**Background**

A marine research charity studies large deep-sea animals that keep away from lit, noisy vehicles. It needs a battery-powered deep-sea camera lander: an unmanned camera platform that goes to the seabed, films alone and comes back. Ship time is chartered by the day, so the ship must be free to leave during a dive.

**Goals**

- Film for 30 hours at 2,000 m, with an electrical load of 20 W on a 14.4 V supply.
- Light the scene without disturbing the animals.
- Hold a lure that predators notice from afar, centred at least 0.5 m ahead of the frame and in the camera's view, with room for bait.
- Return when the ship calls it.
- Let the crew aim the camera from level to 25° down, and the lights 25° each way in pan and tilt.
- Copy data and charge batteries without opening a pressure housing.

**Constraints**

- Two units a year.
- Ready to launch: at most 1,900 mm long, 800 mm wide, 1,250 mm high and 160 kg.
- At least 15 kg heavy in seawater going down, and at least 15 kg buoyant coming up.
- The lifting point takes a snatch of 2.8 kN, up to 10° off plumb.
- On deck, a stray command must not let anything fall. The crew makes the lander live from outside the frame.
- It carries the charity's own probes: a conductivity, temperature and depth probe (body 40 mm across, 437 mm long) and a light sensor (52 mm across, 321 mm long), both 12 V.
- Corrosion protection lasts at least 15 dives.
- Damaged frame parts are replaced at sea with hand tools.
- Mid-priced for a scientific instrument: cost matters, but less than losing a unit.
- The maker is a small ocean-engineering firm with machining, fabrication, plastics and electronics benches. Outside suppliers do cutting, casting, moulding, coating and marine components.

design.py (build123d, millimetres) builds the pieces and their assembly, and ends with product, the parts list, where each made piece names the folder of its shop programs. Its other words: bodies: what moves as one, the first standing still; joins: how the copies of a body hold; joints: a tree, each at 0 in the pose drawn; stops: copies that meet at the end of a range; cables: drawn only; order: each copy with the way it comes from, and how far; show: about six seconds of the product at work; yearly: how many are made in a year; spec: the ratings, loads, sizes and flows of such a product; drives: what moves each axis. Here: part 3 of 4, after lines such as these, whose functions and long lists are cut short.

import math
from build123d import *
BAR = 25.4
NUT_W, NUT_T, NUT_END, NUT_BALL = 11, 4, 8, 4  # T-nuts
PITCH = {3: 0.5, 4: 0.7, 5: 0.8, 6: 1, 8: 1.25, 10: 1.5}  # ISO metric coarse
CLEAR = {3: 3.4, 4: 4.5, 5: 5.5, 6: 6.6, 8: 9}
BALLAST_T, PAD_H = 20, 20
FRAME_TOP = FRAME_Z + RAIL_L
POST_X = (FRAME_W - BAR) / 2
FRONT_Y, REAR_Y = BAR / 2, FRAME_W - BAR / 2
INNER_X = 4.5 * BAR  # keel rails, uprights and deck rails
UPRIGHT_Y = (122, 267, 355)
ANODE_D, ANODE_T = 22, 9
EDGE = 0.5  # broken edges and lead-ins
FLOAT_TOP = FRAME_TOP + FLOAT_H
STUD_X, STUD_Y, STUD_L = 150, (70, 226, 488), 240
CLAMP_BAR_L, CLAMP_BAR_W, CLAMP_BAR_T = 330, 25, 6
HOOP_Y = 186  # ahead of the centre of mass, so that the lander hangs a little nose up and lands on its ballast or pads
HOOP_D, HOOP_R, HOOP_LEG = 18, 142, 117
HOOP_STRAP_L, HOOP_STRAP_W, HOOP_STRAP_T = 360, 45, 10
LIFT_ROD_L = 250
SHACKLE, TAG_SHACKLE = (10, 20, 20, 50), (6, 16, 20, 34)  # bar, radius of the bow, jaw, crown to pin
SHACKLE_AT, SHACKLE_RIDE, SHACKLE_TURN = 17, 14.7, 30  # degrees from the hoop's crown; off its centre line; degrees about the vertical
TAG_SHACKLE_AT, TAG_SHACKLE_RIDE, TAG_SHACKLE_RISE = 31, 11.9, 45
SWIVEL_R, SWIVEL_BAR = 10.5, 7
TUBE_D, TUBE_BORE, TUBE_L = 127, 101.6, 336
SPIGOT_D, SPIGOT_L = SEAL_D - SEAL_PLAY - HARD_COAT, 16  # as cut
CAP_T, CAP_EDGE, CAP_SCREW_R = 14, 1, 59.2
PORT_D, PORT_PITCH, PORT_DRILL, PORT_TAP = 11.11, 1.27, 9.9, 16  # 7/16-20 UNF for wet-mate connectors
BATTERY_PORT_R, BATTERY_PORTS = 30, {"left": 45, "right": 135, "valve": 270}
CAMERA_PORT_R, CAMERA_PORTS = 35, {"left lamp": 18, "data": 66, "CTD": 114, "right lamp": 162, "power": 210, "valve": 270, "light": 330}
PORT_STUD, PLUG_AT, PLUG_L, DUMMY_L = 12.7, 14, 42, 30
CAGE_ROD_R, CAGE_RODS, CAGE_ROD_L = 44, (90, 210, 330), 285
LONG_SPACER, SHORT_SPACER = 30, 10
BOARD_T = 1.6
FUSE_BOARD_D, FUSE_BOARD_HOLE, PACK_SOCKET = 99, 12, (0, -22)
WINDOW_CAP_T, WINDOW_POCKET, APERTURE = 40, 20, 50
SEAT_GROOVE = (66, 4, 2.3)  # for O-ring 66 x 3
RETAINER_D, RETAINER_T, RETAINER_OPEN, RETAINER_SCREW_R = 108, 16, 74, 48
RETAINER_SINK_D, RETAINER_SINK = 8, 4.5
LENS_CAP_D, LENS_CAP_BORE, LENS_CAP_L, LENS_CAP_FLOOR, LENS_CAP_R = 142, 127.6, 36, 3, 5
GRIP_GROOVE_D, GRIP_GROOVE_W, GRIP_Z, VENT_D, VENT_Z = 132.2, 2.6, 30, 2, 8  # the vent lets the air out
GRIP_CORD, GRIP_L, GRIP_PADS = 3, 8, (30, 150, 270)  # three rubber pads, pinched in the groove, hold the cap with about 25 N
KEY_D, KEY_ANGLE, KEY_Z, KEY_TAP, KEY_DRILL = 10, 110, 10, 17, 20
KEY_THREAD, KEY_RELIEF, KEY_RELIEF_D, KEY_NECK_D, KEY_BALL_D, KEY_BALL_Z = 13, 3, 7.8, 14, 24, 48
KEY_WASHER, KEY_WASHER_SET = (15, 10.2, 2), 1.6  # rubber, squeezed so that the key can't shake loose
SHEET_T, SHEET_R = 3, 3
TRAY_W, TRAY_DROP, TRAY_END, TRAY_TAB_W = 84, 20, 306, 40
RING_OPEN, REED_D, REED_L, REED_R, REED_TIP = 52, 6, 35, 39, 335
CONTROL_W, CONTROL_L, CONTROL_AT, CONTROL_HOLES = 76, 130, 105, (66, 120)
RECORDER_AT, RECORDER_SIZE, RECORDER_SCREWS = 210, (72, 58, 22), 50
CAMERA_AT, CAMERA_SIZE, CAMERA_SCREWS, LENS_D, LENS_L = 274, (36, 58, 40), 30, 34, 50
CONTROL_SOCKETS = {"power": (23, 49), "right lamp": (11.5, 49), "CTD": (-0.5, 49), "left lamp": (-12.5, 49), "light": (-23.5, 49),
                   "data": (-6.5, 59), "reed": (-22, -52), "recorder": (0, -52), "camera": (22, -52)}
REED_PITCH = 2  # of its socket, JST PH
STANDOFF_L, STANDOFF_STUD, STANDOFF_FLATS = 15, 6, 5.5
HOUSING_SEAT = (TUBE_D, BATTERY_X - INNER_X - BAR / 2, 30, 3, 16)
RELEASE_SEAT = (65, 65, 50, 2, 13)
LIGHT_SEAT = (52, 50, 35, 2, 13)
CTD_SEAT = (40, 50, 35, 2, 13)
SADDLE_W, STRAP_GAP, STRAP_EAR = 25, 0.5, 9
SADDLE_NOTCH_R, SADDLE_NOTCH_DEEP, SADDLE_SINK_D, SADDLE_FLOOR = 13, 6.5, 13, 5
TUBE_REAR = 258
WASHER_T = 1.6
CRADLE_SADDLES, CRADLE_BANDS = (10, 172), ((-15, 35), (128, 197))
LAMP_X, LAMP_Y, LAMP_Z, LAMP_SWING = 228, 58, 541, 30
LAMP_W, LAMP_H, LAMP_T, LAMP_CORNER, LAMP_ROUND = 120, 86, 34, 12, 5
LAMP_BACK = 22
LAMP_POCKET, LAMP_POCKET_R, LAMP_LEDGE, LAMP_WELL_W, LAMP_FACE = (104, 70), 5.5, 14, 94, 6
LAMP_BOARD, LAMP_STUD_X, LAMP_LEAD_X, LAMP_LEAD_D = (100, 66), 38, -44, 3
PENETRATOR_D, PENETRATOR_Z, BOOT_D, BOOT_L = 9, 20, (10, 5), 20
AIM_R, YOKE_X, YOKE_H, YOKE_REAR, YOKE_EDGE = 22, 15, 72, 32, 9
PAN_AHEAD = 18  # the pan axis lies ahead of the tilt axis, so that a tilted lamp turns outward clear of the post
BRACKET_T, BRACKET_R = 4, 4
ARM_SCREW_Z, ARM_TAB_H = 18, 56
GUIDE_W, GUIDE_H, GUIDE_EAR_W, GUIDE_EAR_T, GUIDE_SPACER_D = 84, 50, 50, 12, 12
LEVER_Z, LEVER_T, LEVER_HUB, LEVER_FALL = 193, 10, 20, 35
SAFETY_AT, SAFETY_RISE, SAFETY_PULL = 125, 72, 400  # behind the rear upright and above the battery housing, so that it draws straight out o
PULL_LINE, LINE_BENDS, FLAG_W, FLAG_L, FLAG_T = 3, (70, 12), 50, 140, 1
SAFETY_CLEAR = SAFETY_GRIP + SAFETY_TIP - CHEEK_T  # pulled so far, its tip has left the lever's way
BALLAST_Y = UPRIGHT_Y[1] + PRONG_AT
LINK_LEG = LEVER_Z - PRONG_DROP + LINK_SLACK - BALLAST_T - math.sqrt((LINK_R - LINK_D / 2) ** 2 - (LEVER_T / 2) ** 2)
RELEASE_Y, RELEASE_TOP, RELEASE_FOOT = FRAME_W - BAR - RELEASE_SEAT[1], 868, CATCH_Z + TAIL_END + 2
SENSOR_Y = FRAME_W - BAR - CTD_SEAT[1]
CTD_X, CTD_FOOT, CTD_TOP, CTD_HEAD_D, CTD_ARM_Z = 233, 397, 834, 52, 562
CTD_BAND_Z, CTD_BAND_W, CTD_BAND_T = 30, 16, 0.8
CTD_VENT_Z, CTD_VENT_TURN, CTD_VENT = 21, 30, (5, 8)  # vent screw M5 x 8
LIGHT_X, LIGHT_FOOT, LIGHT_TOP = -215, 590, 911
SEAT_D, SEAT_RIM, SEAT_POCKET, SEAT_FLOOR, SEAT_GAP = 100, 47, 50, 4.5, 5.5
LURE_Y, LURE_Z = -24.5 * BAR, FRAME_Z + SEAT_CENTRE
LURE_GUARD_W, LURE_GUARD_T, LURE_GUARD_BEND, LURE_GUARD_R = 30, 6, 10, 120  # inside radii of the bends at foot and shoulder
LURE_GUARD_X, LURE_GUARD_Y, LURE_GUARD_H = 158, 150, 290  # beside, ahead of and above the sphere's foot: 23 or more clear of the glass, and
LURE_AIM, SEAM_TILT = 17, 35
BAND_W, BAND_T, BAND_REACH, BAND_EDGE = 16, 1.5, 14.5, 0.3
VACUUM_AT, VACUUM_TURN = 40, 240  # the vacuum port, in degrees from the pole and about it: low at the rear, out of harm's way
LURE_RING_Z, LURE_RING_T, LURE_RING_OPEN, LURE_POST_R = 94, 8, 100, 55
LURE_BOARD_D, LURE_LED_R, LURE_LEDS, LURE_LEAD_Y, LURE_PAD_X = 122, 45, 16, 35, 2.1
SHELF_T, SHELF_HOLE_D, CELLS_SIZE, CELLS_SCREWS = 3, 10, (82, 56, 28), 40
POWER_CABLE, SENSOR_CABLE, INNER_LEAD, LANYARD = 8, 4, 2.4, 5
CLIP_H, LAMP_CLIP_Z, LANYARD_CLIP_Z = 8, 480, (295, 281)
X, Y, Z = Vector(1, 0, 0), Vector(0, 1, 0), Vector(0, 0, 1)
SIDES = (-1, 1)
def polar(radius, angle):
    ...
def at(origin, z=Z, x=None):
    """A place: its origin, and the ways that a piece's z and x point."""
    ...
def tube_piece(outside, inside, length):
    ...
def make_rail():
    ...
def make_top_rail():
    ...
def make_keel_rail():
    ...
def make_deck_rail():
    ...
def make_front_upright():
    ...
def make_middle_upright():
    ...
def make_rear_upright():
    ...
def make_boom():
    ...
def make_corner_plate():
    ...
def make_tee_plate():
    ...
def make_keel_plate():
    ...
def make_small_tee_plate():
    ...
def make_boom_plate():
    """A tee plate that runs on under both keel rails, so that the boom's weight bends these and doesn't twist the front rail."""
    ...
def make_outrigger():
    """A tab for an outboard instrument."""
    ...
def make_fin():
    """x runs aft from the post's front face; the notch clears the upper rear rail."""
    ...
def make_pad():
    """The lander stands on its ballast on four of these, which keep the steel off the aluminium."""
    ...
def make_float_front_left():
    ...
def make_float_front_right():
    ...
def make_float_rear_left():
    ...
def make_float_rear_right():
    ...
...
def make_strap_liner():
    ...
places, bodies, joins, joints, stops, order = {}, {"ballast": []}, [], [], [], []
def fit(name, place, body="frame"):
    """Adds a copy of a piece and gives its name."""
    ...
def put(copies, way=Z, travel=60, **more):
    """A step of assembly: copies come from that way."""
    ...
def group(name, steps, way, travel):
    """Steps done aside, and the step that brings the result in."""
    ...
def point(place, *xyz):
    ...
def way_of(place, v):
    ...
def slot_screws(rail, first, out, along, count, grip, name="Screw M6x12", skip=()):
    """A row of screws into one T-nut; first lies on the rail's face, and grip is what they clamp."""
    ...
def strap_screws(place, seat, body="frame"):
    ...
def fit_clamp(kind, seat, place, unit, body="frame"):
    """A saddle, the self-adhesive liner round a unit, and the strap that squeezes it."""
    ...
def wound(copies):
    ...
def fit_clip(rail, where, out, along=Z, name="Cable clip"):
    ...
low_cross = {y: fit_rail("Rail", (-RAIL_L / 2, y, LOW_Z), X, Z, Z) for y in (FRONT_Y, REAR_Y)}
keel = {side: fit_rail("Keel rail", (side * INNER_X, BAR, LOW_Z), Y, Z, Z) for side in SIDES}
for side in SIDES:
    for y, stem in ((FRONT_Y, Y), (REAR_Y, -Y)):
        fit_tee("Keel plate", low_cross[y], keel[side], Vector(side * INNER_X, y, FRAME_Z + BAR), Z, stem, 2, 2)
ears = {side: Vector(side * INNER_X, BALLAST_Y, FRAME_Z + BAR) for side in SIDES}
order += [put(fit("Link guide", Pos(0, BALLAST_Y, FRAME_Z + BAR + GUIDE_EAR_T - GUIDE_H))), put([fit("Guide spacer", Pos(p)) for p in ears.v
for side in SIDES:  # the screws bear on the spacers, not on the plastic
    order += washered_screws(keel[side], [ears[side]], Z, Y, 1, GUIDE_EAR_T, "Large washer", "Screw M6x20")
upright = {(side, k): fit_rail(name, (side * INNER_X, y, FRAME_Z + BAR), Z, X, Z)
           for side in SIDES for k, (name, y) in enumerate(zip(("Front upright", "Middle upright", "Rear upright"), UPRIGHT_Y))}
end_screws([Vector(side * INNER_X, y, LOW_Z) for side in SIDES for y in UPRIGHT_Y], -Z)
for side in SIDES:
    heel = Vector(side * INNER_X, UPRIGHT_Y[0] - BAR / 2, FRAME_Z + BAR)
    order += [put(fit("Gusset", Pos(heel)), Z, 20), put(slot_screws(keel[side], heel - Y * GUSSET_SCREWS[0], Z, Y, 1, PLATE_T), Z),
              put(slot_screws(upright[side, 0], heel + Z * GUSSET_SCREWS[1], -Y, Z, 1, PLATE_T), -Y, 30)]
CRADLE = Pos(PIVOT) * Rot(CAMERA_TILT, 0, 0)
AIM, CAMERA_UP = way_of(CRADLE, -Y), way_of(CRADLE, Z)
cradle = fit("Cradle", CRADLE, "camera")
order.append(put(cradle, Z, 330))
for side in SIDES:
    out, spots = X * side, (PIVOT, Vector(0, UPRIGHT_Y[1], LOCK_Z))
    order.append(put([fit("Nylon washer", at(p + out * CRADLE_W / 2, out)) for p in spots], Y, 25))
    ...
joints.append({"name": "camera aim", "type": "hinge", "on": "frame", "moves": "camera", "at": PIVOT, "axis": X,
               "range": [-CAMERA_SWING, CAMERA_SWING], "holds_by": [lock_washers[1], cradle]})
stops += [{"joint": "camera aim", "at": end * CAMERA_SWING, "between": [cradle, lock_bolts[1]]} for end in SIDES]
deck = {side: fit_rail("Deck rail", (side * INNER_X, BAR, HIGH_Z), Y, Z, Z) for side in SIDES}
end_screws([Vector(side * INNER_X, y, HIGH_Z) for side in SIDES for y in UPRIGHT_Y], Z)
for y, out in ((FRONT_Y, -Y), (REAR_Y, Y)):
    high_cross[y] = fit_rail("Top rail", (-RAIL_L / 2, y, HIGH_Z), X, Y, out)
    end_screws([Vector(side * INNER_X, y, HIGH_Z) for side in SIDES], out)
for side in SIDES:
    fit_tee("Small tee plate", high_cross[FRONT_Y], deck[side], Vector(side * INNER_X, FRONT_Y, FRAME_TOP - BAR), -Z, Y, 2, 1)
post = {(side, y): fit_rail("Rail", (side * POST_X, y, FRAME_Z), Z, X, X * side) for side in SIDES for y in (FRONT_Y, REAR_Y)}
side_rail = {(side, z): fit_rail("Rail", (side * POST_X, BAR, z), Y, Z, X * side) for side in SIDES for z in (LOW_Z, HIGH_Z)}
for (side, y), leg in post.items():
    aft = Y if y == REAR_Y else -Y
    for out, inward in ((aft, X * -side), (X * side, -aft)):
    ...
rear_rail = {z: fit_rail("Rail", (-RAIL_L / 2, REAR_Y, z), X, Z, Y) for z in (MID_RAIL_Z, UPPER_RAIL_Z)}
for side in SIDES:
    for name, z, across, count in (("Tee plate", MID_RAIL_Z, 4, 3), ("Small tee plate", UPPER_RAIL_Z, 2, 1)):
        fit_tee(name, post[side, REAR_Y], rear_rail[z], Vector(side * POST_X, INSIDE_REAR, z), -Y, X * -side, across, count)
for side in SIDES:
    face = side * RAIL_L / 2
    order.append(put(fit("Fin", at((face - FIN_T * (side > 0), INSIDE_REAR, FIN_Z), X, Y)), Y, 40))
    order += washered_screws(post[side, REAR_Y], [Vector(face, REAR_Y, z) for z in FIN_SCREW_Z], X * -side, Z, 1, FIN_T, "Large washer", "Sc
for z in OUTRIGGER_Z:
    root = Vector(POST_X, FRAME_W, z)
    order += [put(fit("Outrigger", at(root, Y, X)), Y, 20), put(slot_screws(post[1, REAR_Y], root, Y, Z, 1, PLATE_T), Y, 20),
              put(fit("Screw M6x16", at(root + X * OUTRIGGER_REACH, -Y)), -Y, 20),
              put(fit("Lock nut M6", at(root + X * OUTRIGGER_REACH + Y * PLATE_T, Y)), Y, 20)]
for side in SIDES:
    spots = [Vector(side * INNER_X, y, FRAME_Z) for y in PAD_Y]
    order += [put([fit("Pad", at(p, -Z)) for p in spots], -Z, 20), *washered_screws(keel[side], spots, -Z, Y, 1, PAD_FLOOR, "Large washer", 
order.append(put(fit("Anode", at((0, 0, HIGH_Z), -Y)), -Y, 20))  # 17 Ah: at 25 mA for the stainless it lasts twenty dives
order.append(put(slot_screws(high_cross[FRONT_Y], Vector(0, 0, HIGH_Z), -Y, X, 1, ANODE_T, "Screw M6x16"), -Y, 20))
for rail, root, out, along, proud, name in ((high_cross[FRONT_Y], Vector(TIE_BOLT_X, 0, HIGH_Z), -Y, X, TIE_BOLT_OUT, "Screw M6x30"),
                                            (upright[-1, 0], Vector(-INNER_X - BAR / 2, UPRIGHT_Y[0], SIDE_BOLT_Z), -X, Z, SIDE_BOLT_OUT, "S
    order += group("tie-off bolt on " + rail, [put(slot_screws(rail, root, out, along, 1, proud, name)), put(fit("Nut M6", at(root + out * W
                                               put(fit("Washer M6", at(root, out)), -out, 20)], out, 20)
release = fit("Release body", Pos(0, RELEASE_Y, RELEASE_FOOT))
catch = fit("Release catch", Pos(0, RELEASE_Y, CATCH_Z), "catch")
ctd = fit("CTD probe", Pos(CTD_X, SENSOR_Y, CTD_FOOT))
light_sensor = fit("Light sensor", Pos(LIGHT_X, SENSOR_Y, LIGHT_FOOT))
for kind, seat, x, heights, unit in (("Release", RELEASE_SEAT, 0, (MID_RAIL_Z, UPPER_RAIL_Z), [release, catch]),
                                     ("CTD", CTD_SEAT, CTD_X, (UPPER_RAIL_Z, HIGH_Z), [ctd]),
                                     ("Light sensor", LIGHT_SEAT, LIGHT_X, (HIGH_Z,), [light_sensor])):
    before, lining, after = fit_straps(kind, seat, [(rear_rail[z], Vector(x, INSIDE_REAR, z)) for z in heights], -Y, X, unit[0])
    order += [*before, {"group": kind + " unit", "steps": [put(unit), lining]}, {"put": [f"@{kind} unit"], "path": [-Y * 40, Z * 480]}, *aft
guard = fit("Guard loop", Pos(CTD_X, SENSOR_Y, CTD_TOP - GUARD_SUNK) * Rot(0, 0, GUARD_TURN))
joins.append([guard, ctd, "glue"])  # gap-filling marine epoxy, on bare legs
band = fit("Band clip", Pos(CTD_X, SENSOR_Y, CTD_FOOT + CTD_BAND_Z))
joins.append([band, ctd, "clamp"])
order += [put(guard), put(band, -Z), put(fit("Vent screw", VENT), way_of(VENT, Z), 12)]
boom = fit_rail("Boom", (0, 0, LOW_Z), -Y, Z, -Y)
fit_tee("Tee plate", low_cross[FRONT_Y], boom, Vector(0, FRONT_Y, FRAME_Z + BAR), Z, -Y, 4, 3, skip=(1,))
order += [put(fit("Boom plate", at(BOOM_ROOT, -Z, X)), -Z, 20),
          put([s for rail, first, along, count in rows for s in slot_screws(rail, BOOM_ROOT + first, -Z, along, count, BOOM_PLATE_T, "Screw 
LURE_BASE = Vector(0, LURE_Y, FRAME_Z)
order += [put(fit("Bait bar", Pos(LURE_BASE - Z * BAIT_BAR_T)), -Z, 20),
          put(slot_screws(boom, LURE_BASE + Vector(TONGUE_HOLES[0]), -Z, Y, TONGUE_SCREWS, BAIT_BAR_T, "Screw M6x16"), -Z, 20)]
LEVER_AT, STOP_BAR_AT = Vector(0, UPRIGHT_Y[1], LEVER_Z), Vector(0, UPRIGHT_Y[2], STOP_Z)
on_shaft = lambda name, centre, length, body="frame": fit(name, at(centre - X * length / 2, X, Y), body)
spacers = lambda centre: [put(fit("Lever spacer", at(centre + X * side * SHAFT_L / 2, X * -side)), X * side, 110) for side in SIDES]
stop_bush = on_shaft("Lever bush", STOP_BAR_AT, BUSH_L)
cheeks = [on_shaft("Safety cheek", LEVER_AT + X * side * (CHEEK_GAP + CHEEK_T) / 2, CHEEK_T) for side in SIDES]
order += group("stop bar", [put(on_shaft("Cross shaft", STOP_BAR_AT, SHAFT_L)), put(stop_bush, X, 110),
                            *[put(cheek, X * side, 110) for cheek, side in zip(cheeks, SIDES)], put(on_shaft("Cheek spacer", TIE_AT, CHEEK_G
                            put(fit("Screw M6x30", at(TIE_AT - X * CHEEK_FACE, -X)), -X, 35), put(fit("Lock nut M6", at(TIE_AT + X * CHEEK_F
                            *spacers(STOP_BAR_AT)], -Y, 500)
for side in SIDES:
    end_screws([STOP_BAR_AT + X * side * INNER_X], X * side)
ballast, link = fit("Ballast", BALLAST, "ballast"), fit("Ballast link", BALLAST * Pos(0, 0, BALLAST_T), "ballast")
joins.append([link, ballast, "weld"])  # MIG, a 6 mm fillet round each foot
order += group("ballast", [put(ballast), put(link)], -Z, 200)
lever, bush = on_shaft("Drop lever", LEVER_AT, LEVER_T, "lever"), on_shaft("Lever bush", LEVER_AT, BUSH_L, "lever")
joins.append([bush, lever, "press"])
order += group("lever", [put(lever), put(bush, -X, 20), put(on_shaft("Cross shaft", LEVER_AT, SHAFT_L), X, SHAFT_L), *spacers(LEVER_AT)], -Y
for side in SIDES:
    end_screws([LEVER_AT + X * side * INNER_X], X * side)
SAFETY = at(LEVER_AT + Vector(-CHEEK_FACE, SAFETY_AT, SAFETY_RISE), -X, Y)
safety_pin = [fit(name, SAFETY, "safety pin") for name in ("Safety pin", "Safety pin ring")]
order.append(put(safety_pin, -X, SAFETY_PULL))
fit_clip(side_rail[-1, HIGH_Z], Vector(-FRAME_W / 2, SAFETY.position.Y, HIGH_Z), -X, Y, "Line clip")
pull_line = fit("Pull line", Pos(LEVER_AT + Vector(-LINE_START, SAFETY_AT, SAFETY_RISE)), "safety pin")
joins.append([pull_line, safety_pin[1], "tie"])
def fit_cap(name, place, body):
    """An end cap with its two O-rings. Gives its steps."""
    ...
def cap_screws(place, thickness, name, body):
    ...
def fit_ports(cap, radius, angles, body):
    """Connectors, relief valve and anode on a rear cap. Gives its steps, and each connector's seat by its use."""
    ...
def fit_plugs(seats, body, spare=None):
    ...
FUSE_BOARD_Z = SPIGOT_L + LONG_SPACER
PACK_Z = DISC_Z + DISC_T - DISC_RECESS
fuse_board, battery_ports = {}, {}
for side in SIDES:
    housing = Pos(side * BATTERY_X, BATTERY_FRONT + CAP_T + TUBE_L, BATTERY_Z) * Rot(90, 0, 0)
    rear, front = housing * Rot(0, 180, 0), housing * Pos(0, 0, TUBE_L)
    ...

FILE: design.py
# Camera housing
HOUSING = CRADLE * Pos(0, TUBE_REAR, 0) * Rot(90, 0, 0)
REAR_CAP, FRONT_CAP = HOUSING * Rot(0, 180, 0), HOUSING * Pos(0, 0, TUBE_L)
inside = lambda name, place: fit(name, HOUSING * place, "camera")
on_tray = lambda x, z, lift=0: Pos(x, lift - TRAY_DROP, z) * Rot(-90, 0, 0)
under_tray = lambda x, z: Pos(x, -TRAY_DROP - SHEET_T, z) * Rot(90, 0, 0)
CONTROL = HOUSING * on_tray(0, CONTROL_AT, STANDOFF_L)
tray, ring, reed = inside("Tray", Pos()), inside("Tray ring", Pos(0, 0, TRAY_END)), inside("Reed switch", Pos(*polar(REED_R, KEY_ANGLE), REED_TIP))
bag = inside("Desiccant", under_tray(0, CONTROL_AT))
joins.append([bag, tray, "glue"])
ports, camera_ports = fit_ports(REAR_CAP, CAMERA_PORT_R, CAMERA_PORTS, "camera")
chassis = fit_cap("Connector cap", REAR_CAP, "camera") + ports + [
    put(tray, AIM), put([inside("Screw M4x12", Pos(x, y, SPIGOT_L + SHEET_T)) for x, y in TRAY_SCREWS], AIM, 20),
    put([inside("Standoff", on_tray(x, z)) for x, z in TRAY_HOLES[:4]], CAMERA_UP, 20),
    put([inside("Nut M3", under_tray(x, z)) for x, z in TRAY_HOLES[:4]], -CAMERA_UP, 20),
    put(fit("Control board", CONTROL, "camera"), CAMERA_UP), put([inside("Screw M3x8", on_tray(x, z, STANDOFF_L + BOARD_T)) for x, z in TRAY_HOLES[:4]], CAMERA_UP, 20),
    put([inside("Recorder", on_tray(0, RECORDER_AT)), inside("Camera", on_tray(0, CAMERA_AT))], CAMERA_UP),
    put([inside("Screw M3x8", under_tray(x, z)) for x, z in TRAY_HOLES[4:]], -CAMERA_UP, 20), put(ring, AIM),
    put([inside("Screw M4x12", Pos(x, y, TRAY_END - SHEET_T) * Rot(0, 180, 0)) for x, y in RING_SCREWS], -AIM, 20), put(reed, AIM, 30),
    put(inside("Nut M6", at((*polar(REED_R, KEY_ANGLE), TRAY_END), -Z)), -AIM, 20), put(bag, -CAMERA_UP)]
SEAT_Z = WINDOW_CAP_T - WINDOW_POCKET
port = fit_cap("Window cap", FRONT_CAP, "camera") + [
    put(fit("Window O-ring", FRONT_CAP * Pos(0, 0, SEAT_Z - SEAT_GROOVE[2] + 1.5), "camera"), AIM),
    put(fit("Window", FRONT_CAP * Pos(0, 0, SEAT_Z), "camera"), AIM), put(fit("Retainer", FRONT_CAP * Pos(0, 0, WINDOW_CAP_T), "camera"), AIM),
    put([fit("Screw M4x20", FRONT_CAP * Pos(x, y, WINDOW_CAP_T + RETAINER_T - RETAINER_SINK), "camera") for x, y in RETAINER_SCREWS], AIM)]
camera_tube = inside("Housing tube", Pos())
seats = [CRADLE * at((0, y, -HOUSING_SEAT[1]), -Y, X) for y in CRADLE_SADDLES]
bolts = [CRADLE * Pos(side * BAR / 2, y, -HOUSING_SEAT[1]) for side in SIDES for y in CRADLE_SADDLES]
saddles, liners, straps = (list(row) for row in zip(*[fit_clamp("Housing", HOUSING_SEAT, seat, camera_tube, "camera") for seat in seats]))
order += [{"put": saddles, "path": [CAMERA_UP * 2, AIM * 340]},
          put([fit("Screw M6x20", b * Pos(0, 0, SADDLE_FLOOR), "camera") for b in bolts], CAMERA_UP, 30),
          put([fit("Lock nut M6", b * Pos(0, 0, -SHEET_T) * Rot(180, 0, 0), "camera") for b in bolts], -CAMERA_UP, 20)]
order += [{"group": "camera housing", "steps": [put(camera_tube), *group("chassis", chassis, -AIM, TUBE_L + 30), cap_screws(REAR_CAP, CAP_T, "Screw M4x25", "camera"),
                                                *group("port", port, AIM, 50), cap_screws(FRONT_CAP, WINDOW_CAP_T, "Screw M4x50", "camera"), wound(liners)]},
          {"put": ["@camera housing"], "path": [CAMERA_UP * 2, AIM * 480]}]
order += [{"put": straps, "path": [CAMERA_UP * 10, AIM * 340]}, *[strap_screws(seat, HOUSING_SEAT, "camera") for seat in seats], fit_plugs(camera_ports, "camera")]
KEY = FRONT_CAP * KEY_SEAT * Pos(0, 0, KEY_WASHER_SET)
key, magnet = fit("Key", KEY, "camera"), fit("Magnet", KEY * Pos(0, 0, -KEY_THREAD - KEY_RELIEF), "camera")
joins.append([magnet, key, "glue"])
order.append(put(fit("Key washer", KEY * Pos(0, 0, -KEY_WASHER[2]), "camera"), way_of(KEY, Z), 20))
order += group("key", [put(key), put(magnet, way_of(KEY, -Z), 15)], way_of(KEY, Z), 20)
LENS_CAP = FRONT_CAP * Pos(0, 0, WINDOW_CAP_T + RETAINER_T + LENS_CAP_FLOOR) * Rot(0, 180, 0)
lens_cap, tie = fit("Lens cap", LENS_CAP, "lens cap"), fit("Cable tie", LENS_CAP * Pos(0, 0, LENS_CAP_L / 2), "lens cap")
joins.append([tie, lens_cap, "tie"])
grips = [fit("Grip pad", LENS_CAP * Pos(0, 0, GRIP_Z) * Rot(0, 0, a), "lens cap") for a in GRIP_PADS]
joins += [[pad, lens_cap, "press"] for pad in grips]
order += group("lens cap", [put(lens_cap), *[put(pad, way_of(LENS_CAP, (*polar(-1, a), 0)), 20) for pad, a in zip(grips, GRIP_PADS)], {"put": [tie], "in_place": "tied"}], AIM, 60)
joints.append({"name": "lens cap", "type": "slide", "on": "camera", "moves": "lens cap", "at": LENS_CAP.position, "axis": AIM, "range": [0, 150], "comes_out": True,
               "holds_by": [grips[0], port[0]["put"][0]]})

# Lamps: the left one is the right one turned over
lamp_case = {}
for side, hand in zip(SIDES, ("left", "right")):
    centre, out = Vector(side * LAMP_X, LAMP_Y, LAMP_Z), X * side
    foot, lamp, yoke_body = centre - Z * YOKE_H - Y * PAN_AHEAD, hand + " lamp", hand + " yoke"
    hub = Pos(centre) * Rot(0, 90 - 90 * side, 0)
    shell = lamp_case[side] = hub * Pos(0, -LAMP_BACK - LAMP_T, 0) * Rot(-90, 0, 0)
    arm, yoke = fit(f"{hand.title()} lamp arm", Pos(foot)), fit(f"{hand.title()} lamp yoke", Pos(centre - Z * YOKE_H), yoke_body)
    case, ear, resin = fit("Lamp case", shell, lamp), fit("Lamp ear", hub, lamp), fit("Lamp potting", shell, lamp)
    board = fit("Lamp board", shell * Pos(0, 0, LAMP_LEDGE + BOARD_T) * Rot(180, 0, 0), lamp)
    studs = [fit("Bolt M5x35", shell * Pos(x, y, LAMP_LEDGE) * Rot(180, 0, 0), lamp) for x, y in LAMP_STUDS]
    penetrator = fit("Penetrator", shell * Pos(LAMP_LEAD_X, 0, PENETRATOR_Z), lamp)
    joins += [[resin, potted, "glue"] for potted in (case, board, penetrator)]  # poured as a liquid, the resin takes the pocket's size
    steps = [put(case), *group(hand + " board", [put(board), put(studs, -Y)], Y, 40), put(penetrator, Y, 20), {"put": [resin], "in_place": "poured"}, put(ear, Y, 20),
             put([fit("Lock nut M5", shell * Pos(x, y, LAMP_T + BRACKET_T), lamp) for x, y in LAMP_STUDS], Y, 20)]
    locks = []
    for head, way, spots in ((centre + out * YOKE_X, out, (0, AIM_R)), (foot + Z * BRACKET_T, -Z, (0, AIM_R))):
        screws = [fit("Screw M5x16", at(head + Y * y, -way), yoke_body) for y in spots]
        washers = [fit("Washer M5", at(head + Y * y + way * 2 * BRACKET_T, way), yoke_body) for y in spots]
        nuts = [fit("Lock nut M5", at(head + Y * y + way * (2 * BRACKET_T + WASHER[5][2]), way), yoke_body) for y in spots]
        locks.append((screws[1], [put(screws, -way, 20), put(washers, way, 12), put(nuts, way, 12)]))
    order += group(yoke_body, [put(yoke), put(arm, -Z, 20), *locks[1][1]], Y, 40)
    order.append(put(slot_screws(post[side, FRONT_Y], Vector(side * POST_X, BAR, foot.Z + ARM_SCREW_Z), Y, Z, 2, BRACKET_T, "Screw M6x10"), Y, 20))
    order += group(lamp, steps, -Y, 110) + locks[0][1]
    swing = [-LAMP_SWING, LAMP_SWING]
    joints += [{"name": hand + " lamp pan", "type": "hinge", "on": "frame", "moves": yoke_body, "at": foot, "axis": Z, "range": swing, "holds_by": [yoke, arm]},
               {"name": hand + " lamp tilt", "type": "hinge", "on": yoke_body, "moves": lamp, "at": centre + out * EAR_X, "axis": X, "range": swing, "holds_by": [ear, yoke]}]
    stops += [{"joint": f"{hand} lamp {axis}", "at": end, "between": [slotted, lock[0]]} for axis, slotted, lock in (("tilt", ear, locks[0]), ("pan", arm, locks[1])) for end in swing]

# Float: each half is held down by three rods to bars under the deck rails
for side, hand in zip(SIDES, ("left", "right")):
    blocks = [fit(f"Float {end} {hand}", Pos(0, 0, FRAME_TOP)) for end in ("front", "rear")]
    joins.append([*blocks, "glue"])
    order += group(hand + " float", [put(blocks[0]), put(blocks[1], Y)], Z, 300)
studs = [(side * STUD_X, y) for side in SIDES for y in STUD_Y]
lift_rods = [(side * INNER_X, HOOP_Y) for side in SIDES]
UNDER_DECK, STRAP_TOP = FRAME_TOP - BAR, FLOAT_TOP + HOOP_STRAP_T
above = lambda name, spots, z, travel=30, turn=0: put([fit(name, Pos(x, y, z) * Rot(0, 0, turn)) for x, y in spots], Z, travel)
below = lambda name, spots, z: put([fit(name, at((x, y, z), -Z)) for x, y in spots], -Z, 20)
hoop_strap, hoop = (fit(name, Pos(0, HOOP_Y, FLOAT_TOP)) for name in ("Hoop strap", "Hoop"))
joins.append([hoop, hoop_strap, "weld"])  # TIG, a fillet round each leg
order += [above("Stud sleeve", studs, UNDER_DECK, 240), above("Lift sleeve", lift_rods, FRAME_TOP, 240),
          put([fit("Clamp bar", Pos(0, y, UNDER_DECK - CLAMP_BAR_T)) for y in STUD_Y], -Z, 20),
          above("Float rod", studs, FLOAT_TOP + 15, 260), above("Penny washer", studs, FLOAT_TOP), above("Lock nut M6", studs, FLOAT_TOP + PENNY_WASHER[2]),
          below("Lock nut M6", studs, UNDER_DECK - CLAMP_BAR_T), above("Lift rod", lift_rods, STRAP_TOP + 16.4, 260),
          *group("hoop", [put(hoop_strap), put(hoop)], Z, 60), below("Thick washer", lift_rods, UNDER_DECK), below("Lock nut M8", lift_rods, UNDER_DECK - THICK_WASHER[2]),
          above("Washer M8", lift_rods, STRAP_TOP), above("Nut M8", lift_rods, STRAP_TOP + WASHER_T), above("Eye nut", lift_rods, STRAP_TOP + WASHER_T + HEX_NUT[8][1], turn=50)]

# Shackles on the hoop: one for the tag line, one with the swivel for the mooring line
on_hoop = lambda angle, off: Vector(0, HOOP_Y, FLOAT_TOP + HOOP_LEG) + (Z * math.cos(math.radians(angle)) + X * math.sin(math.radians(angle))) * (HOOP_R + off)
TAG = Pos(on_hoop(TAG_SHACKLE_AT, -TAG_SHACKLE_RIDE)) * Rot(0, -90 - TAG_SHACKLE_RISE, 0)
HANGER = Pos(on_hoop(SHACKLE_AT, SHACKLE_RIDE)) * Rot(0, 0, -SHACKLE_TURN)
for name, (bar, _, jaw, reach), place in (("Tag shackle", TAG_SHACKLE, TAG), ("Shackle", SHACKLE, HANGER)):
    body = name.lower()
    order.append(put(fit(name + " bow", place, body), way_of(place, Z), 80) if place is TAG else
                 put(fit(name + " bow", place, body), Z, 80, turn={"at": place.position, "axis": Z, "angle": SHACKLE_TURN}))
    if place is HANGER:
        order.append(put(fit("Swivel", place * Pos(0, 0, (bar + SWIVEL_BAR) / 2 - SWIVEL_R - reach), "swivel"), -Z, 30))
    order.append(put(fit(name + " pin", place * at((0, -jaw / 2 - bar, -reach), -Y, X), body), way_of(place, -Y), 50))

# Nothing keeps them in place: they hang by their weight, or as their lines pull them.
# Both also slide along the hoop, their pins are wired fast, and the swivel's eyes turn on each other
joints += [{"name": "shackle", "type": "ball", "on": "frame", "moves": "shackle", "at": on_hoop(SHACKLE_AT, 0), "axis": Z, "slack": True, "holds_by": "load"},
           {"name": "swivel", "type": "hinge", "on": "shackle", "moves": "swivel", "at": point(HANGER, 0, 0, -SHACKLE[3]), "axis": way_of(HANGER, Y), "slack": True, "holds_by": "load"},
           {"name": "tag shackle", "type": "ball", "on": "frame", "moves": "tag shackle", "at": on_hoop(TAG_SHACKLE_AT, 0), "axis": X, "slack": True,
            "holds_by": "load"}]

# Lure
LURE_CENTRE = Pos(0, LURE_Y, LURE_Z)
LURE, SEAM = LURE_CENTRE * Rot(LURE_AIM - 90, 0, 0), LURE_CENTRE * Rot(-90 - SEAM_TILT, 0, 0)
order += [put(fit(name, Pos(LURE_BASE + Z * z))) for name, z in (("Lure seat", 0), ("Large washer", SEAT_FLOOR), ("Screw M6x16", SEAT_FLOOR + WASHER_T))]
LURE_BOARD_Z = LURE_RING_Z - STANDOFF_L - BOARD_T
SHELF_Z = LURE_BOARD_Z - STANDOFF_L - SHELF_T
BEHIND, FLIP = way_of(LURE, -Z), Rot(0, 180, 0)
PORT_HALF = SEAM * Rot(0, 0, VACUUM_TURN)
halves, lure_ring, tape = [fit("Port hemisphere", PORT_HALF), fit("Hemisphere", SEAM * FLIP)], fit("Lure ring", LURE), fit("Seam tape", SEAM)
closure, VACUUM = fit("Closure band", SEAM), PORT_HALF * VACUUM_SEAT
under_port = lambda name, z: put(fit(name, VACUUM * Pos(0, 0, -VACUUM_WALL - z) * FLIP), way_of(VACUUM, -Z), 20)
ported = [put(halves[0]), put(fit("Vacuum port", VACUUM), way_of(VACUUM, Z), 25), under_port("Nylon washer M10", 0), under_port("Thin nut M10", VACUUM_WASHER[2])]
on_posts = lambda name, z: put([fit(name, LURE * Pos(x, y, z) * FLIP) for x, y in LURE_SCREWS], BEHIND, 20)
shelf = [put(fit("Lure shelf", LURE * Pos(0, 0, SHELF_Z))), put(fit("Lure cells", LURE * Pos(0, 0, SHELF_Z) * FLIP), BEHIND),
         put([fit("Screw M3x8", LURE * Pos(x, y, SHELF_Z + SHELF_T)) for x, y in CELLS_HOLES], -BEHIND, 20)]
works = [put(lure_ring), on_posts("Standoff", LURE_RING_Z), put(fit("Lure board", LURE * Pos(0, 0, LURE_BOARD_Z)), BEHIND), on_posts("Standoff", LURE_BOARD_Z),
         *group("lure cells", shelf, BEHIND, 30), on_posts("Screw M3x8", SHELF_Z)]
# The halves are lined up and pumped down to 0.5 bar through the port, which shuts them with 2.2 kN, and the seam is taped and banded.
# The port also checks the vacuum before a dive, and lets the air in when the cells are changed.
order += group("lure", [*ported, *group("lure works", works, BEHIND, 60), put(halves[1], way_of(SEAM, -Z), 140), wound([tape]), wound([closure])], Z, 60)
liner, lure_strap = fit("Strap liner", LURE_CENTRE * Rot(90, 0, 0)), fit("Lure strap", at(LURE_BASE, -Y, X))
ears = [LURE_BASE + X * side * strap_screw(LURE_BAND) for side in SIDES]
order += [put(liner, Z, 140), put(lure_strap, Z, 280), put([fit("Washer M6", Pos(p + Z * (STRAP_GAP + BAND_T))) for p in ears]),
          put([fit("Screw M6x12", Pos(p + Z * (STRAP_GAP + BAND_T + WASHER_T))) for p in ears])]
# The guards are screwed together at the crown, and come down over the glass as one
order += group("lure guards", [put(fit("Side guard", at(LURE_BASE, -Y, X))), put(fit("Front guard", at(LURE_BASE, -X, -Y))),
                               put(fit("Screw M6x20", Pos(LURE_BASE + Z * (LURE_GUARD_H + 2 * LURE_GUARD_T)))),
                               put(fit("Lock nut M6", at(LURE_BASE + Z * LURE_GUARD_H, -Z)), -Z, 20)], Z, 320)
guard_feet = [LURE_BASE + Vector(*spot, LURE_GUARD_T) for spot in LURE_GUARD_TAPS]
order += [put([fit("Washer M6", Pos(p)) for p in guard_feet]), put([fit("Screw M6x16", Pos(p + Z * WASHER_T)) for p in guard_feet])]
joins += [[lure_ring, halves[0], "glue"], [liner, lure_strap, "glue"]]
joins += [[tape, half, "glue"] for half in halves] + [[closure, half, "clamp"] for half in halves]  # the butyl tape sticks and seals; the band holds

order.append({"put": [pull_line], "in_place": "tied"})

# Letting go: the catch turns from under the lever's tail, the lever's prong swings out of the link, and the lander floats up off the plate
joints += [{"name": "safety pin", "type": "slide", "on": "frame", "moves": "safety pin", "at": SAFETY.position, "axis": -X, "range": [0, SAFETY_PULL], "comes_out": True,
            "holds_by": [safety_pin[0], cheeks[1]]},
           {"name": "release", "type": "hinge", "on": "frame", "moves": "catch", "at": (0, RELEASE_Y, RELEASE_FOOT), "axis": Z},
           {"name": "drop lever", "type": "hinge", "on": "frame", "moves": "lever", "at": LEVER_AT, "axis": -X, "range": [0, LEVER_FALL],
            "after": {"safety pin": SAFETY_CLEAR, "release": 180}, "holds_by": [lever, catch]},
           # once the link has left its guide the lander floats up freely
           {"name": "ascent", "type": "slide", "on": "ballast", "moves": "frame", "at": (0, BALLAST_Y, BALLAST_T + LINK_LEG), "axis": Z, "range": [0, 300],
            "after": {"safety pin": SAFETY_CLEAR, "release": 180, "drop lever": LEVER_FALL}, "comes_out": True, "lifts_off": True, "holds_by": "load"}]
stops.append({"joint": "drop lever", "at": LEVER_FALL, "between": [lever, stop_bush]})


# Supply: two packs of 14.4 V 30 Ah (860 Wh; 20 W for 30 hours leaves over a quarter in hand), each behind a 5 A fuse and a diode on its fuse board.
#   link cable     left pack to the right pack's fuse board, two cores, 1.5 A; a pack is charged past its diode, through a third contact of either port
#   power cable    right fuse board to the control board, 14.4 V 1.5 A; the key's reed switch turns on its main switch, and when the key is taken out
#                  the controller holds that on until the recording is closed
#   logic rail     5 V regulator behind the main switch, 0.02 A: controller, clock, memory and RS-232
#   14.4 V rail    behind a load switch that the controller opens for a timed wait and on flat packs: two lamps, each with its lead, 0.75 A fuse and 0.32 A current sink
#   12 V rail      low-drop regulator, 0.1 A: CTD probe (0.04 A, RS-232) and light sensor (0.01 A, analogue input), each with its lead and 0.25 A fuse
#   9 V rail       step-down converter, 0.5 A: camera, 0.22 A
#   5 V rail       step-down converter, 1 A: recorder, 0.6 A
#   data port      eight contacts under a dummy plug: Ethernet to the recorder and RS-232 to the controller, for video, log and set-up with the housing shut
#   sockets        JST, one kind for each use: power VH 2, lamps XH 2, light sensor XH 3, CTD XH 4, reed PH 2, data PH 3, recorder PH 4, camera ZH 2
#   lure           its own 4.5 V cells, 0.05 A behind a 0.5 A fuse; a 20 mm magnet held to the glass wakes it
#   release        its own cells, receiver and motor driver, with no cable
cables = []


def lead(d, *points, finish="black rubber"):
    """A cable through (body, point, heading); where no heading is given it follows the neighbouring points."""
    spots = [Vector(p[1]) for p in points]
    ways = [Vector(p[2]) if len(p) == 3 else (spots[k + 1] - spots[k]).normalized() + (spots[k] - spots[k - 1]).normalized() for k, p in enumerate(points)]
    cables.append({"d": d, "finish": finish, "through": [[p[0], spot, way.normalized()] for p, spot, way in zip(points, spots, ways)]})


def on(body, place, xyz, heading=None):
    """A cable's point, given in a piece's own coordinates."""
    return (body, point(place, *xyz), way_of(place, heading)) if heading else (body, point(place, *xyz))


def slack(*spots):
    return [("frame", spot) for spot in spots]


PLUG_END = (0, 0, PLUG_AT + PLUG_L)
from_camera = lambda use: on("camera", camera_ports[use], PLUG_END, Z)
lead(POWER_CABLE, on("frame", battery_ports[1]["left"], PLUG_END, Z), *slack((160, 498, 245), (125, 478, 320), (65, 475, 335), (0, 490, 290), (-115, 503, 285), (-172, 503, 235)),
     on("frame", battery_ports[-1]["right"], PLUG_END, -Z))
# The power cable arches behind the camera, with the slack that it needs to aim fully down
lead(POWER_CABLE, from_camera("power"), *slack((50, 495, 510), (90, 520, 515), (120, 535, 485), (140, 505, 370), (207, 505, 262)),
     on("frame", battery_ports[1]["right"], PLUG_END, -Z))
lead(SENSOR_CABLE, from_camera("CTD"), *slack((40, 500, 555), (75, 528, 500), (80, 540, 410), (135, 568, 390)),
     ("frame", (CTD_X - CTD_SEAT[0] / 2, SENSOR_Y, CTD_FOOT + 4), X))
lead(SENSOR_CABLE, from_camera("light"), *slack((-85, 510, 465), (-185, 565, 490)), ("frame", (LIGHT_X, SENSOR_Y, LIGHT_FOOT), Z))
for side, lamp in zip(SIDES, ("left lamp", "right lamp")):
    clips = [("frame", fit_clip(upright[side, k], Vector(side * (INNER_X + BAR / 2), UPRIGHT_Y[k], LAMP_CLIP_Z), X * side), -Y) for k in (2, 1)]
    lead(LAMP_LEAD_D, from_camera(lamp), *slack((side * 75, 485, 530), (side * 132, 440, 500)), *clips, *slack((side * 160, 160, 470)),
         on(lamp, lamp_case[side], (LAMP_LEAD_X, 0, LAMP_T + BOOT_L), -Z))
round_cap = lambda *spots: [on("camera", FRONT_CAP, (*polar(radius, angle), 0)) for radius, angle in spots]
strands = (round_cap((78, 62), (82, 22)) + slack((88, 68, 340)), round_cap((70, 155), (70, 200), (70, 245), (74, 290)) + slack((62, 84, 296)))
for way, z, strand in zip((1, -1), LANYARD_CLIP_Z, strands):  # the key's lanyard is a loop round the housing
    lead(LANYARD, on("camera", KEY, (way * KEY_NECK_D / 2, 0, LANYARD), X * way), *strand,
         ("frame", fit_clip(upright[1, 0], Vector(INNER_X, UPRIGHT_Y[0] - BAR / 2, z), -Y), X), finish="red plastic")

# Leads inside the housings, the lamps and the lure
for side, lamp in zip(SIDES, ("left lamp", "right lamp")):
    lead(INNER_LEAD, *[on(lamp, lamp_case[side], (LAMP_LEAD_X, 0, z), -Z) for z in (PENETRATOR_Z, LAMP_LEDGE + BOARD_T)], finish="red plastic")
socket = lambda use, way: on("camera", CONTROL, (*CONTROL_SOCKETS[use], BOARD_T), way)
over = lambda use, way, height: on("camera", CONTROL, (*CONTROL_SOCKETS[use], height), way)
for use, seat in camera_ports.items():
    x, y = polar(CAMERA_PORT_R, 180 - CAMERA_PORTS[use])
    rise = [on("camera", HOUSING, (0.9 * x, 8, SPIGOT_L + 14))] if y < 0 else []
    lead(INNER_LEAD, on("camera", seat, (0, 0, -PORT_STUD), -Z), on("camera", HOUSING, (x, y, SPIGOT_L), Z), *rise,
         on("camera", CONTROL, (CONTROL_SOCKETS[use][0], CONTROL_SOCKETS[use][1] + 11, 26), -Y), over(use, -Z, 15), socket(use, -Z), finish="red plastic")
CAMERA_BACK, RECORDER_TOP = CAMERA_AT - CAMERA_SIZE[1] / 2, RECORDER_SIZE[2] - TRAY_DROP
lead(INNER_LEAD, socket("recorder", Z), over("recorder", Z, 14), on("camera", HOUSING, (0, 22, RECORDER_AT - 38), Z), on("camera", HOUSING, (0, RECORDER_TOP, RECORDER_AT - 22), -Y))
lead(INNER_LEAD, socket("camera", Z), over("camera", Z, 14), on("camera", HOUSING, (18, 24, RECORDER_AT - 30), Z), on("camera", HOUSING, (10, 14, CAMERA_BACK), Z))
lead(INNER_LEAD, on("camera", HOUSING, (-8, 14, CAMERA_BACK), -Z), on("camera", HOUSING, (-8, RECORDER_TOP, RECORDER_AT + 15), -Y), finish="yellow plastic")  # video
x, y = polar(CAMERA_PORT_R, 180 - CAMERA_PORTS["data"])
lead(INNER_LEAD, on("camera", camera_ports["data"], (0, INNER_LEAD, -PORT_STUD), -Z), on("camera", HOUSING, (x, y + INNER_LEAD, SPIGOT_L), Z),
     on("camera", HOUSING, (-10, 34, CONTROL_AT), Z), on("camera", HOUSING, (-10, 26, RECORDER_AT - 36)), on("camera", HOUSING, (-10, RECORDER_TOP, RECORDER_AT - 18), -Y),
     finish="blue plastic")  # Ethernet
for pin, colour in zip((-REED_PITCH / 2, REED_PITCH / 2), ("white plastic", "black plastic")):
    (x, y), (u, v) = CONTROL_SOCKETS["reed"], polar(REED_R, KEY_ANGLE)
    lead(1.2, on("camera", CONTROL, (x + pin, y, BOARD_T), Z), on("camera", CONTROL, (x + pin, y, 14), Z), on("camera", HOUSING, (pin - 20, 30, RECORDER_AT - 20)),
         on("camera", HOUSING, (u + pin, v, REED_TIP - REED_L), Z), finish=colour)
for side in SIDES:
    board = fuse_board[side]
    for use, seat in battery_ports[side].items():
        lead(INNER_LEAD, on("frame", seat, (0, 0, -PORT_STUD), -Z), on("frame", board, (*polar(BATTERY_PORT_R, BATTERY_PORTS[use]), BOARD_T), -Z), finish="red plastic")
    lead(INNER_LEAD, on("frame", board, (0, 0, FUSE_BOARD_Z + BOARD_T - PACK_Z), Z), on("frame", board, (0, 0, 16), Z), on("frame", board, (0, PACK_SOCKET[1] / 2, 27), -Y),
         on("frame", board, (*PACK_SOCKET, 16), -Z), on("frame", board, (*PACK_SOCKET, BOARD_T), -Z), finish="red plastic")
for pin, colour in zip((-LURE_PAD_X, LURE_PAD_X), ("red plastic", "black plastic")):
    lead(1.6, on("frame", LURE, (pin, CELLS_SIZE[1] / 2, SHELF_Z - 10), Y), *[on("frame", LURE, (pin, LURE_LEAD_Y, z), Z) for z in (SHELF_Z - 3, LURE_BOARD_Z)], finish=colour)

for step in order:  # a rail without T-nuts has no second step
    if "group" in step:
        step["steps"] = [s for s in step["steps"] if s.get("put", True)]


def copies(name, piece):
    return [place * piece for place in places[name]]


if __name__ == "__main__":
    assembly = Compound(children=[
        *copies("Rail", make_rail()),  # Rail
        *copies("Top rail", make_top_rail()),  # Top rail
        *copies("Keel rail", make_keel_rail()),  # Keel rail
        *copies("Deck rail", make_deck_rail()),  # Deck rail
        *copies("Front upright", make_front_upright()),  # Front upright
        *copies("Middle upright", make_middle_upright()),  # Middle upright
        *copies("Rear upright", make_rear_upright()),  # Rear upright
        *copies("Boom", make_boom()),  # Boom
        *copies("Bait bar", make_bait_bar()),  # Bait bar
        *copies("Corner plate", make_corner_plate()),  # Corner plate
        *copies("Tee plate", make_tee_plate()),  # Tee plate
        *copies("Keel plate", make_keel_plate()),  # Keel plate
        *copies("Small tee plate", make_small_tee_plate()),  # Small tee plate
        *copies("Boom plate", make_boom_plate()),  # Boom plate
        *copies("Outrigger", make_outrigger()),  # Outrigger
        *copies("Fin", make_fin()),  # Fin
        *copies("Pad", make_pad()),  # Pad
        *copies("Float front left", make_float_front_left()),  # Float front left
        *copies("Float front right", make_float_front_right()),  # Float front right
        *copies("Float rear left", make_float_rear_left()),  # Float rear left
        *copies("Float rear right", make_float_rear_right()),  # Float rear right
        *copies("Stud sleeve", make_stud_sleeve()),  # Stud sleeve
        *copies("Lift sleeve", make_lift_sleeve()),  # Lift sleeve
        *copies("Clamp bar", make_clamp_bar()),  # Clamp bar
        *copies("Hoop", make_hoop()),  # Hoop
        *copies("Hoop strap", make_hoop_strap()),  # Hoop strap
        *copies("Guard loop", make_guard_loop()),  # Guard loop
        *copies("Housing tube", make_housing_tube()),  # Housing tube
        *copies("Blind cap", make_blind_cap()),  # Blind cap
        *copies("Battery cap", make_battery_cap()),  # Battery cap
        *copies("Connector cap", make_connector_cap()),  # Connector cap
        *copies("Window cap", make_window_cap()),  # Window cap
        *copies("Window", make_window()),  # Window
        *copies("Retainer", make_retainer()),  # Retainer
        *copies("Lens cap", make_lens_cap()),  # Lens cap
        *copies("Key", make_key()),  # Key
        *copies("Cage disc", make_cage_disc()),  # Cage disc
        *copies("Tray", make_tray()),  # Tray
        *copies("Tray ring", make_tray_ring()),  # Tray ring
        *copies("Control board", make_control_board()),  # Control board
        *copies("Fuse board", make_fuse_board()),  # Fuse board
        *copies("Housing saddle", make_housing_saddle()),  # Housing saddle
        *copies("Release saddle", make_release_saddle()),  # Release saddle
        *copies("Light sensor saddle", make_light_sensor_saddle()),  # Light sensor saddle
        *copies("CTD saddle", make_ctd_saddle()),  # CTD saddle
        *copies("Housing strap", make_housing_strap()),  # Housing strap
        *copies("Release strap", make_release_strap()),  # Release strap
        *copies("Light sensor strap", make_light_sensor_strap()),  # Light sensor strap
        *copies("CTD strap", make_ctd_strap()),  # CTD strap
        *copies("Cradle", make_cradle()),  # Cradle
        *copies("Lamp case", make_lamp_case()),  # Lamp case
        *copies("Lamp board", make_lamp_board()),  # Lamp board
        *copies("Lamp potting", make_lamp_potting()),  # Lamp potting
        *copies("Lamp ear", make_lamp_ear()),  # Lamp ear
        *copies("Left lamp yoke", make_left_lamp_yoke()),  # Left lamp yoke
        *copies("Right lamp yoke", make_right_lamp_yoke()),  # Right lamp yoke
        *copies("Left lamp arm", make_left_lamp_arm()),  # Left lamp arm
        *copies("Right lamp arm", make_right_lamp_arm()),  # Right lamp arm
        *copies("Ballast", make_ballast()),  # Ballast
        *copies("Ballast link", make_ballast_link()),  # Ballast link
        *copies("Link guide", make_link_guide()),  # Link guide
        *copies("Drop lever", make_drop_lever()),  # Drop lever
        *copies("Lever bush", make_lever_bush()),  # Lever bush
        *copies("Cross shaft", make_cross_shaft()),  # Cross shaft
        *copies("Lever spacer", make_lever_spacer()),  # Lever spacer
        *copies("Safety cheek", make_safety_cheek()),  # Safety cheek
        *copies("Cheek spacer", make_cheek_spacer()),  # Cheek spacer
        *copies("Lure seat", make_lure_seat()),  # Lure seat
        *copies("Lure strap", make_lure_strap()),  # Lure strap
        *copies("Side guard", make_side_guard()),  # Side guard
        *copies("Front guard", make_front_guard()),  # Front guard
        *copies("Lure ring", make_lure_ring()),  # Lure ring
        *copies("Lure board", make_lure_board()),  # Lure board
        *copies("Lure shelf", make_lure_shelf()),  # Lure shelf
        *copies("Hemisphere", make_hemisphere()),  # Hemisphere
        *copies("Port hemisphere", make_port_hemisphere()),  # Port hemisphere
        *copies("Vacuum port", make_vacuum_port()),  # Vacuum port
        *copies("Closure band", make_closure_band()),  # Closure band
        *copies("Seam tape", make_seam_tape()),  # Seam tape
        *copies("Strap liner", make_strap_liner()),  # Strap liner
        *copies("Housing liner", make_liner(HOUSING_SEAT)),  # Housing liner
        *copies("Release liner", make_liner(RELEASE_SEAT)),  # Release liner
        *copies("Light sensor liner", make_liner(LIGHT_SEAT)),  # Light sensor liner
        *copies("CTD liner", make_liner(CTD_SEAT)),  # CTD liner
        *copies("Key washer", tube_piece(*KEY_WASHER)),  # Key washer
        *copies("Release body", make_release_body()),  # Release body
        *copies("Release catch", make_release_catch()),  # Release catch
        *copies("Light sensor", make_light_sensor()),  # Light sensor

        *copies("Camera", make_camera()),  # Camera
        *copies("Battery pack", make_battery_pack()),  # Battery pack
        *copies("Desiccant", make_desiccant()),  # Desiccant
        *copies("Bulkhead connector", make_bulkhead_connector()),  # Bulkhead connector
        *copies("Cable plug", make_plug(PLUG_L)),  # Cable plug
        *copies("Dummy plug", make_plug(DUMMY_L)),  # Dummy plug
        *copies("Data connector", make_bulkhead_connector()),  # Data connector
        *copies("Data dummy plug", make_plug(DUMMY_L)),  # Data dummy plug
        *copies("Penetrator", make_penetrator()),  # Penetrator
        *copies("Cable clip", make_cable_clip()),  # Cable clip
        *copies("Line clip", make_cable_clip(PULL_LINE - EDGE)),  # Line clip
        *copies("Relief valve", make_relief_valve()),  # Relief valve
        *copies("Cable tie", make_cable_tie()),  # Cable tie
        *copies("Standoff", make_standoff()),  # Standoff
        *copies("Eye nut", make_eye_nut()),  # Eye nut
        *copies("Shackle bow", make_shackle_bow(*SHACKLE)),  # Shackle bow
        *copies("Shackle pin", make_shackle_pin(*SHACKLE)),  # Shackle pin
        *copies("Tag shackle bow", make_shackle_bow(*TAG_SHACKLE)),  # Tag shackle bow
        *copies("Tag shackle pin", make_shackle_pin(*TAG_SHACKLE)),  # Tag shackle pin
        *copies("Swivel", make_swivel()),  # Swivel
        *copies("Safety pin", make_safety_pin()),  # Safety pin
        *copies("Safety pin ring", make_safety_ring()),  # Safety pin ring
        *copies("Pull line", make_pull_line()),  # Pull line
        *copies("Gusset", make_gusset()),  # Gusset
        *copies("CTD probe", make_ctd()),  # CTD probe
        *copies("Vent screw", make_cap_screw(*CTD_VENT)),  # Vent screw
        *copies("Band clip", tube_piece(CTD_SEAT[0] + 2 * CTD_BAND_T, CTD_SEAT[0], CTD_BAND_W)),  # Band clip
        *copies("Recorder", cased_unit(RECORDER_SIZE, RECORDER_HOLES)),  # Recorder
        *copies("Lure cells", cased_unit(CELLS_SIZE, CELLS_HOLES)),  # Lure cells
        *copies("Reed switch", make_rod(REED_D, REED_L)),  # Reed switch
        *copies("Magnet", make_magnet()),  # Magnet
        *copies("Anode", tube_piece(ANODE_D, CLEAR[6], ANODE_T)),  # Anode
        *copies("Face O-ring", make_o_ring(105, 2)),  # Face O-ring
        *copies("Radial O-ring", make_o_ring(97, 3)),  # Radial O-ring
        *copies("Window O-ring", make_o_ring(66, 3)),  # Window O-ring
        *copies("Grip pad", make_grip_pad()),  # Grip pad
        *copies("Long spacer", tube_piece(8, 4.3, LONG_SPACER)),  # Long spacer
        *copies("Short spacer", tube_piece(8, 4.3, SHORT_SPACER)),  # Short spacer
        *copies("Guide spacer", tube_piece(GUIDE_SPACER_D, 6.4, GUIDE_EAR_T)),  # Guide spacer
        *copies("Single T-nut", make_t_nut(1)),  # Single T-nut
        *copies("Double T-nut", make_t_nut(2)),  # Double T-nut
        *copies("Triple T-nut", make_t_nut(3)),  # Triple T-nut
        *copies("Float rod", make_rod(6, STUD_L)),  # Float rod
        *copies("Lift rod", make_rod(8, LIFT_ROD_L)),  # Lift rod
        *copies("Cage rod", make_rod(4, CAGE_ROD_L)),  # Cage rod
        *copies("Screw M3x8", make_button_screw(3, 8)),  # Screw M3x8
        *copies("Screw M4x12", make_button_screw(4, 12)),  # Screw M4x12
        *copies("Screw M5x16", make_button_screw(5, 16)),  # Screw M5x16
        *copies("Bolt M5x35", make_hexagon_bolt(5, 35)),  # Bolt M5x35
        *copies("Screw M6x10", make_button_screw(6, 10)),  # Screw M6x10
        *copies("Screw M6x12", make_button_screw(6, 12)),  # Screw M6x12
        *copies("Screw M6x16", make_button_screw(6, 16)),  # Screw M6x16
        *copies("Screw M6x20", make_button_screw(6, 20)),  # Screw M6x20
        *copies("Screw M6x30", make_button_screw(6, 30)),  # Screw M6x30
        *copies("Screw M6x45", make_button_screw(6, 45)),  # Screw M6x45
        *copies("Screw M4x20", make_cap_screw(4, 20)),  # Screw M4x20
        *copies("Screw M4x25", make_cap_screw(4, 25)),  # Screw M4x25
        *copies("Screw M4x50", make_cap_screw(4, 50)),  # Screw M4x50
        *copies("Lock nut M4", make_nut(4)),  # Lock nut M4
        *copies("Lock nut M5", make_nut(5)),  # Lock nut M5
        *copies("Lock nut M6", make_nut(6)),  # Lock nut M6
        *copies("Lock nut M8", make_nut(8)),  # Lock nut M8
        *copies("Nut M3", make_nut(3, locking=False)),  # Nut M3
        *copies("Nut M6", make_nut(6, locking=False)),  # Nut M6
        *copies("Nut M8", make_nut(8, locking=False)),  # Nut M8
        *copies("Thin nut M10", make_thin_nut()),  # Thin nut M10
        *copies("Washer M5", tube_piece(*WASHER[5])),  # Washer M5
        *copies("Washer M6", tube_piece(*WASHER[6])),  # Washer M6
        *copies("Washer M8", tube_piece(*WASHER[8])),  # Washer M8
        *copies("Nylon washer", tube_piece(*LARGE_WASHER)),  # Nylon washer
        *copies("Nylon washer M10", tube_piece(*VACUUM_WASHER)),  # Nylon washer M10
        *copies("Large washer", tube_piece(*LARGE_WASHER)),  # Large washer
        *copies("Penny washer", tube_piece(*PENNY_WASHER)),  # Penny washer
        *copies("Thick washer", tube_piece(*THICK_WASHER)),  # Thick washer
    ])


def made(name, material, finish):
    return {name: {"folder": name.lower().replace(" ", "_"), "material": material, "finish": finish}}


def standard(name, size, finish="stainless steel", **more):
    return {name: {"bought": size, "finish": finish, **more}}


def bought(name, sold_as, material, finish, grams, *threads):
    return {name: {"bought": sold_as, "material": material, "finish": finish, "grams": grams, "threads": list(threads)}}


def thread(male, d, start, end, pitch=None):
    return {"male": male, "d": d, "pitch": pitch or PITCH[d], "from": start, "to": end}


def t_nut(name, holes):
    return bought(f"{name} T-nut", f"roll-in T-nut with sprung ball and bonding teeth for 10 series profile, {holes} x M6, stainless A4", STAINLESS, "stainless steel", 9 * holes - 4,
                  *[thread(False, 6, (k * BAR, 0, 0), (k * BAR, 0, -NUT_T)) for k in range(holes)])


def shackle(name, bar, radius, jaw, reach, grams):
    return [bought(name + " bow", f"bow shackle {bar} mm, jaw {jaw}, stainless A4", STAINLESS, "stainless steel", grams, thread(False, bar, (0, jaw / 2, -reach), (0, jaw / 2 + bar, -reach))),
            bought(name + " pin", f"screw pin of a {bar} mm shackle, stainless A4", STAINLESS, "stainless steel", round(0.3 * grams),
                   thread(True, bar, (0, 0, -jaw - bar), (0, 0, -jaw - 2 * bar)))]


def underside(holes):
    return [thread(False, 3, (x, y, 0), (x, y, 7)) for x, y in holes]


PROFILE, ALUMINIUM, SHEET, STAINLESS, ACETAL = "aluminium 6063-T6", "aluminium 6061-T6", "aluminium 5052-H32", "stainless steel 316", "acetal (POM)"
FOAM = "foam"  # rigid syntactic foam of 385 kg/m3, rated for 2000 m
BLACK, BLACK_PLASTIC, YELLOW, RUST = "black anodised", "black plastic", "#e3cf26 paint", "#57301d paint"
PORT_THREAD = thread(True, PORT_D, (0, 0, 0), (0, 0, -PORT_STUD), PORT_PITCH)
SLEEVE_THREAD = thread(False, 15.5, (0, 0, 0), (0, 0, 14), 1.5)
RELEASE_UNIT = "acoustic release 2000 m, 100 kg: worm gear motor 12 V 2 N m with catch, receiver and transducer, self-powered"
SAFETY_UNIT = "detent pin 8 x 20 with ring, stainless, 30 kN double shear"
pieces = {}
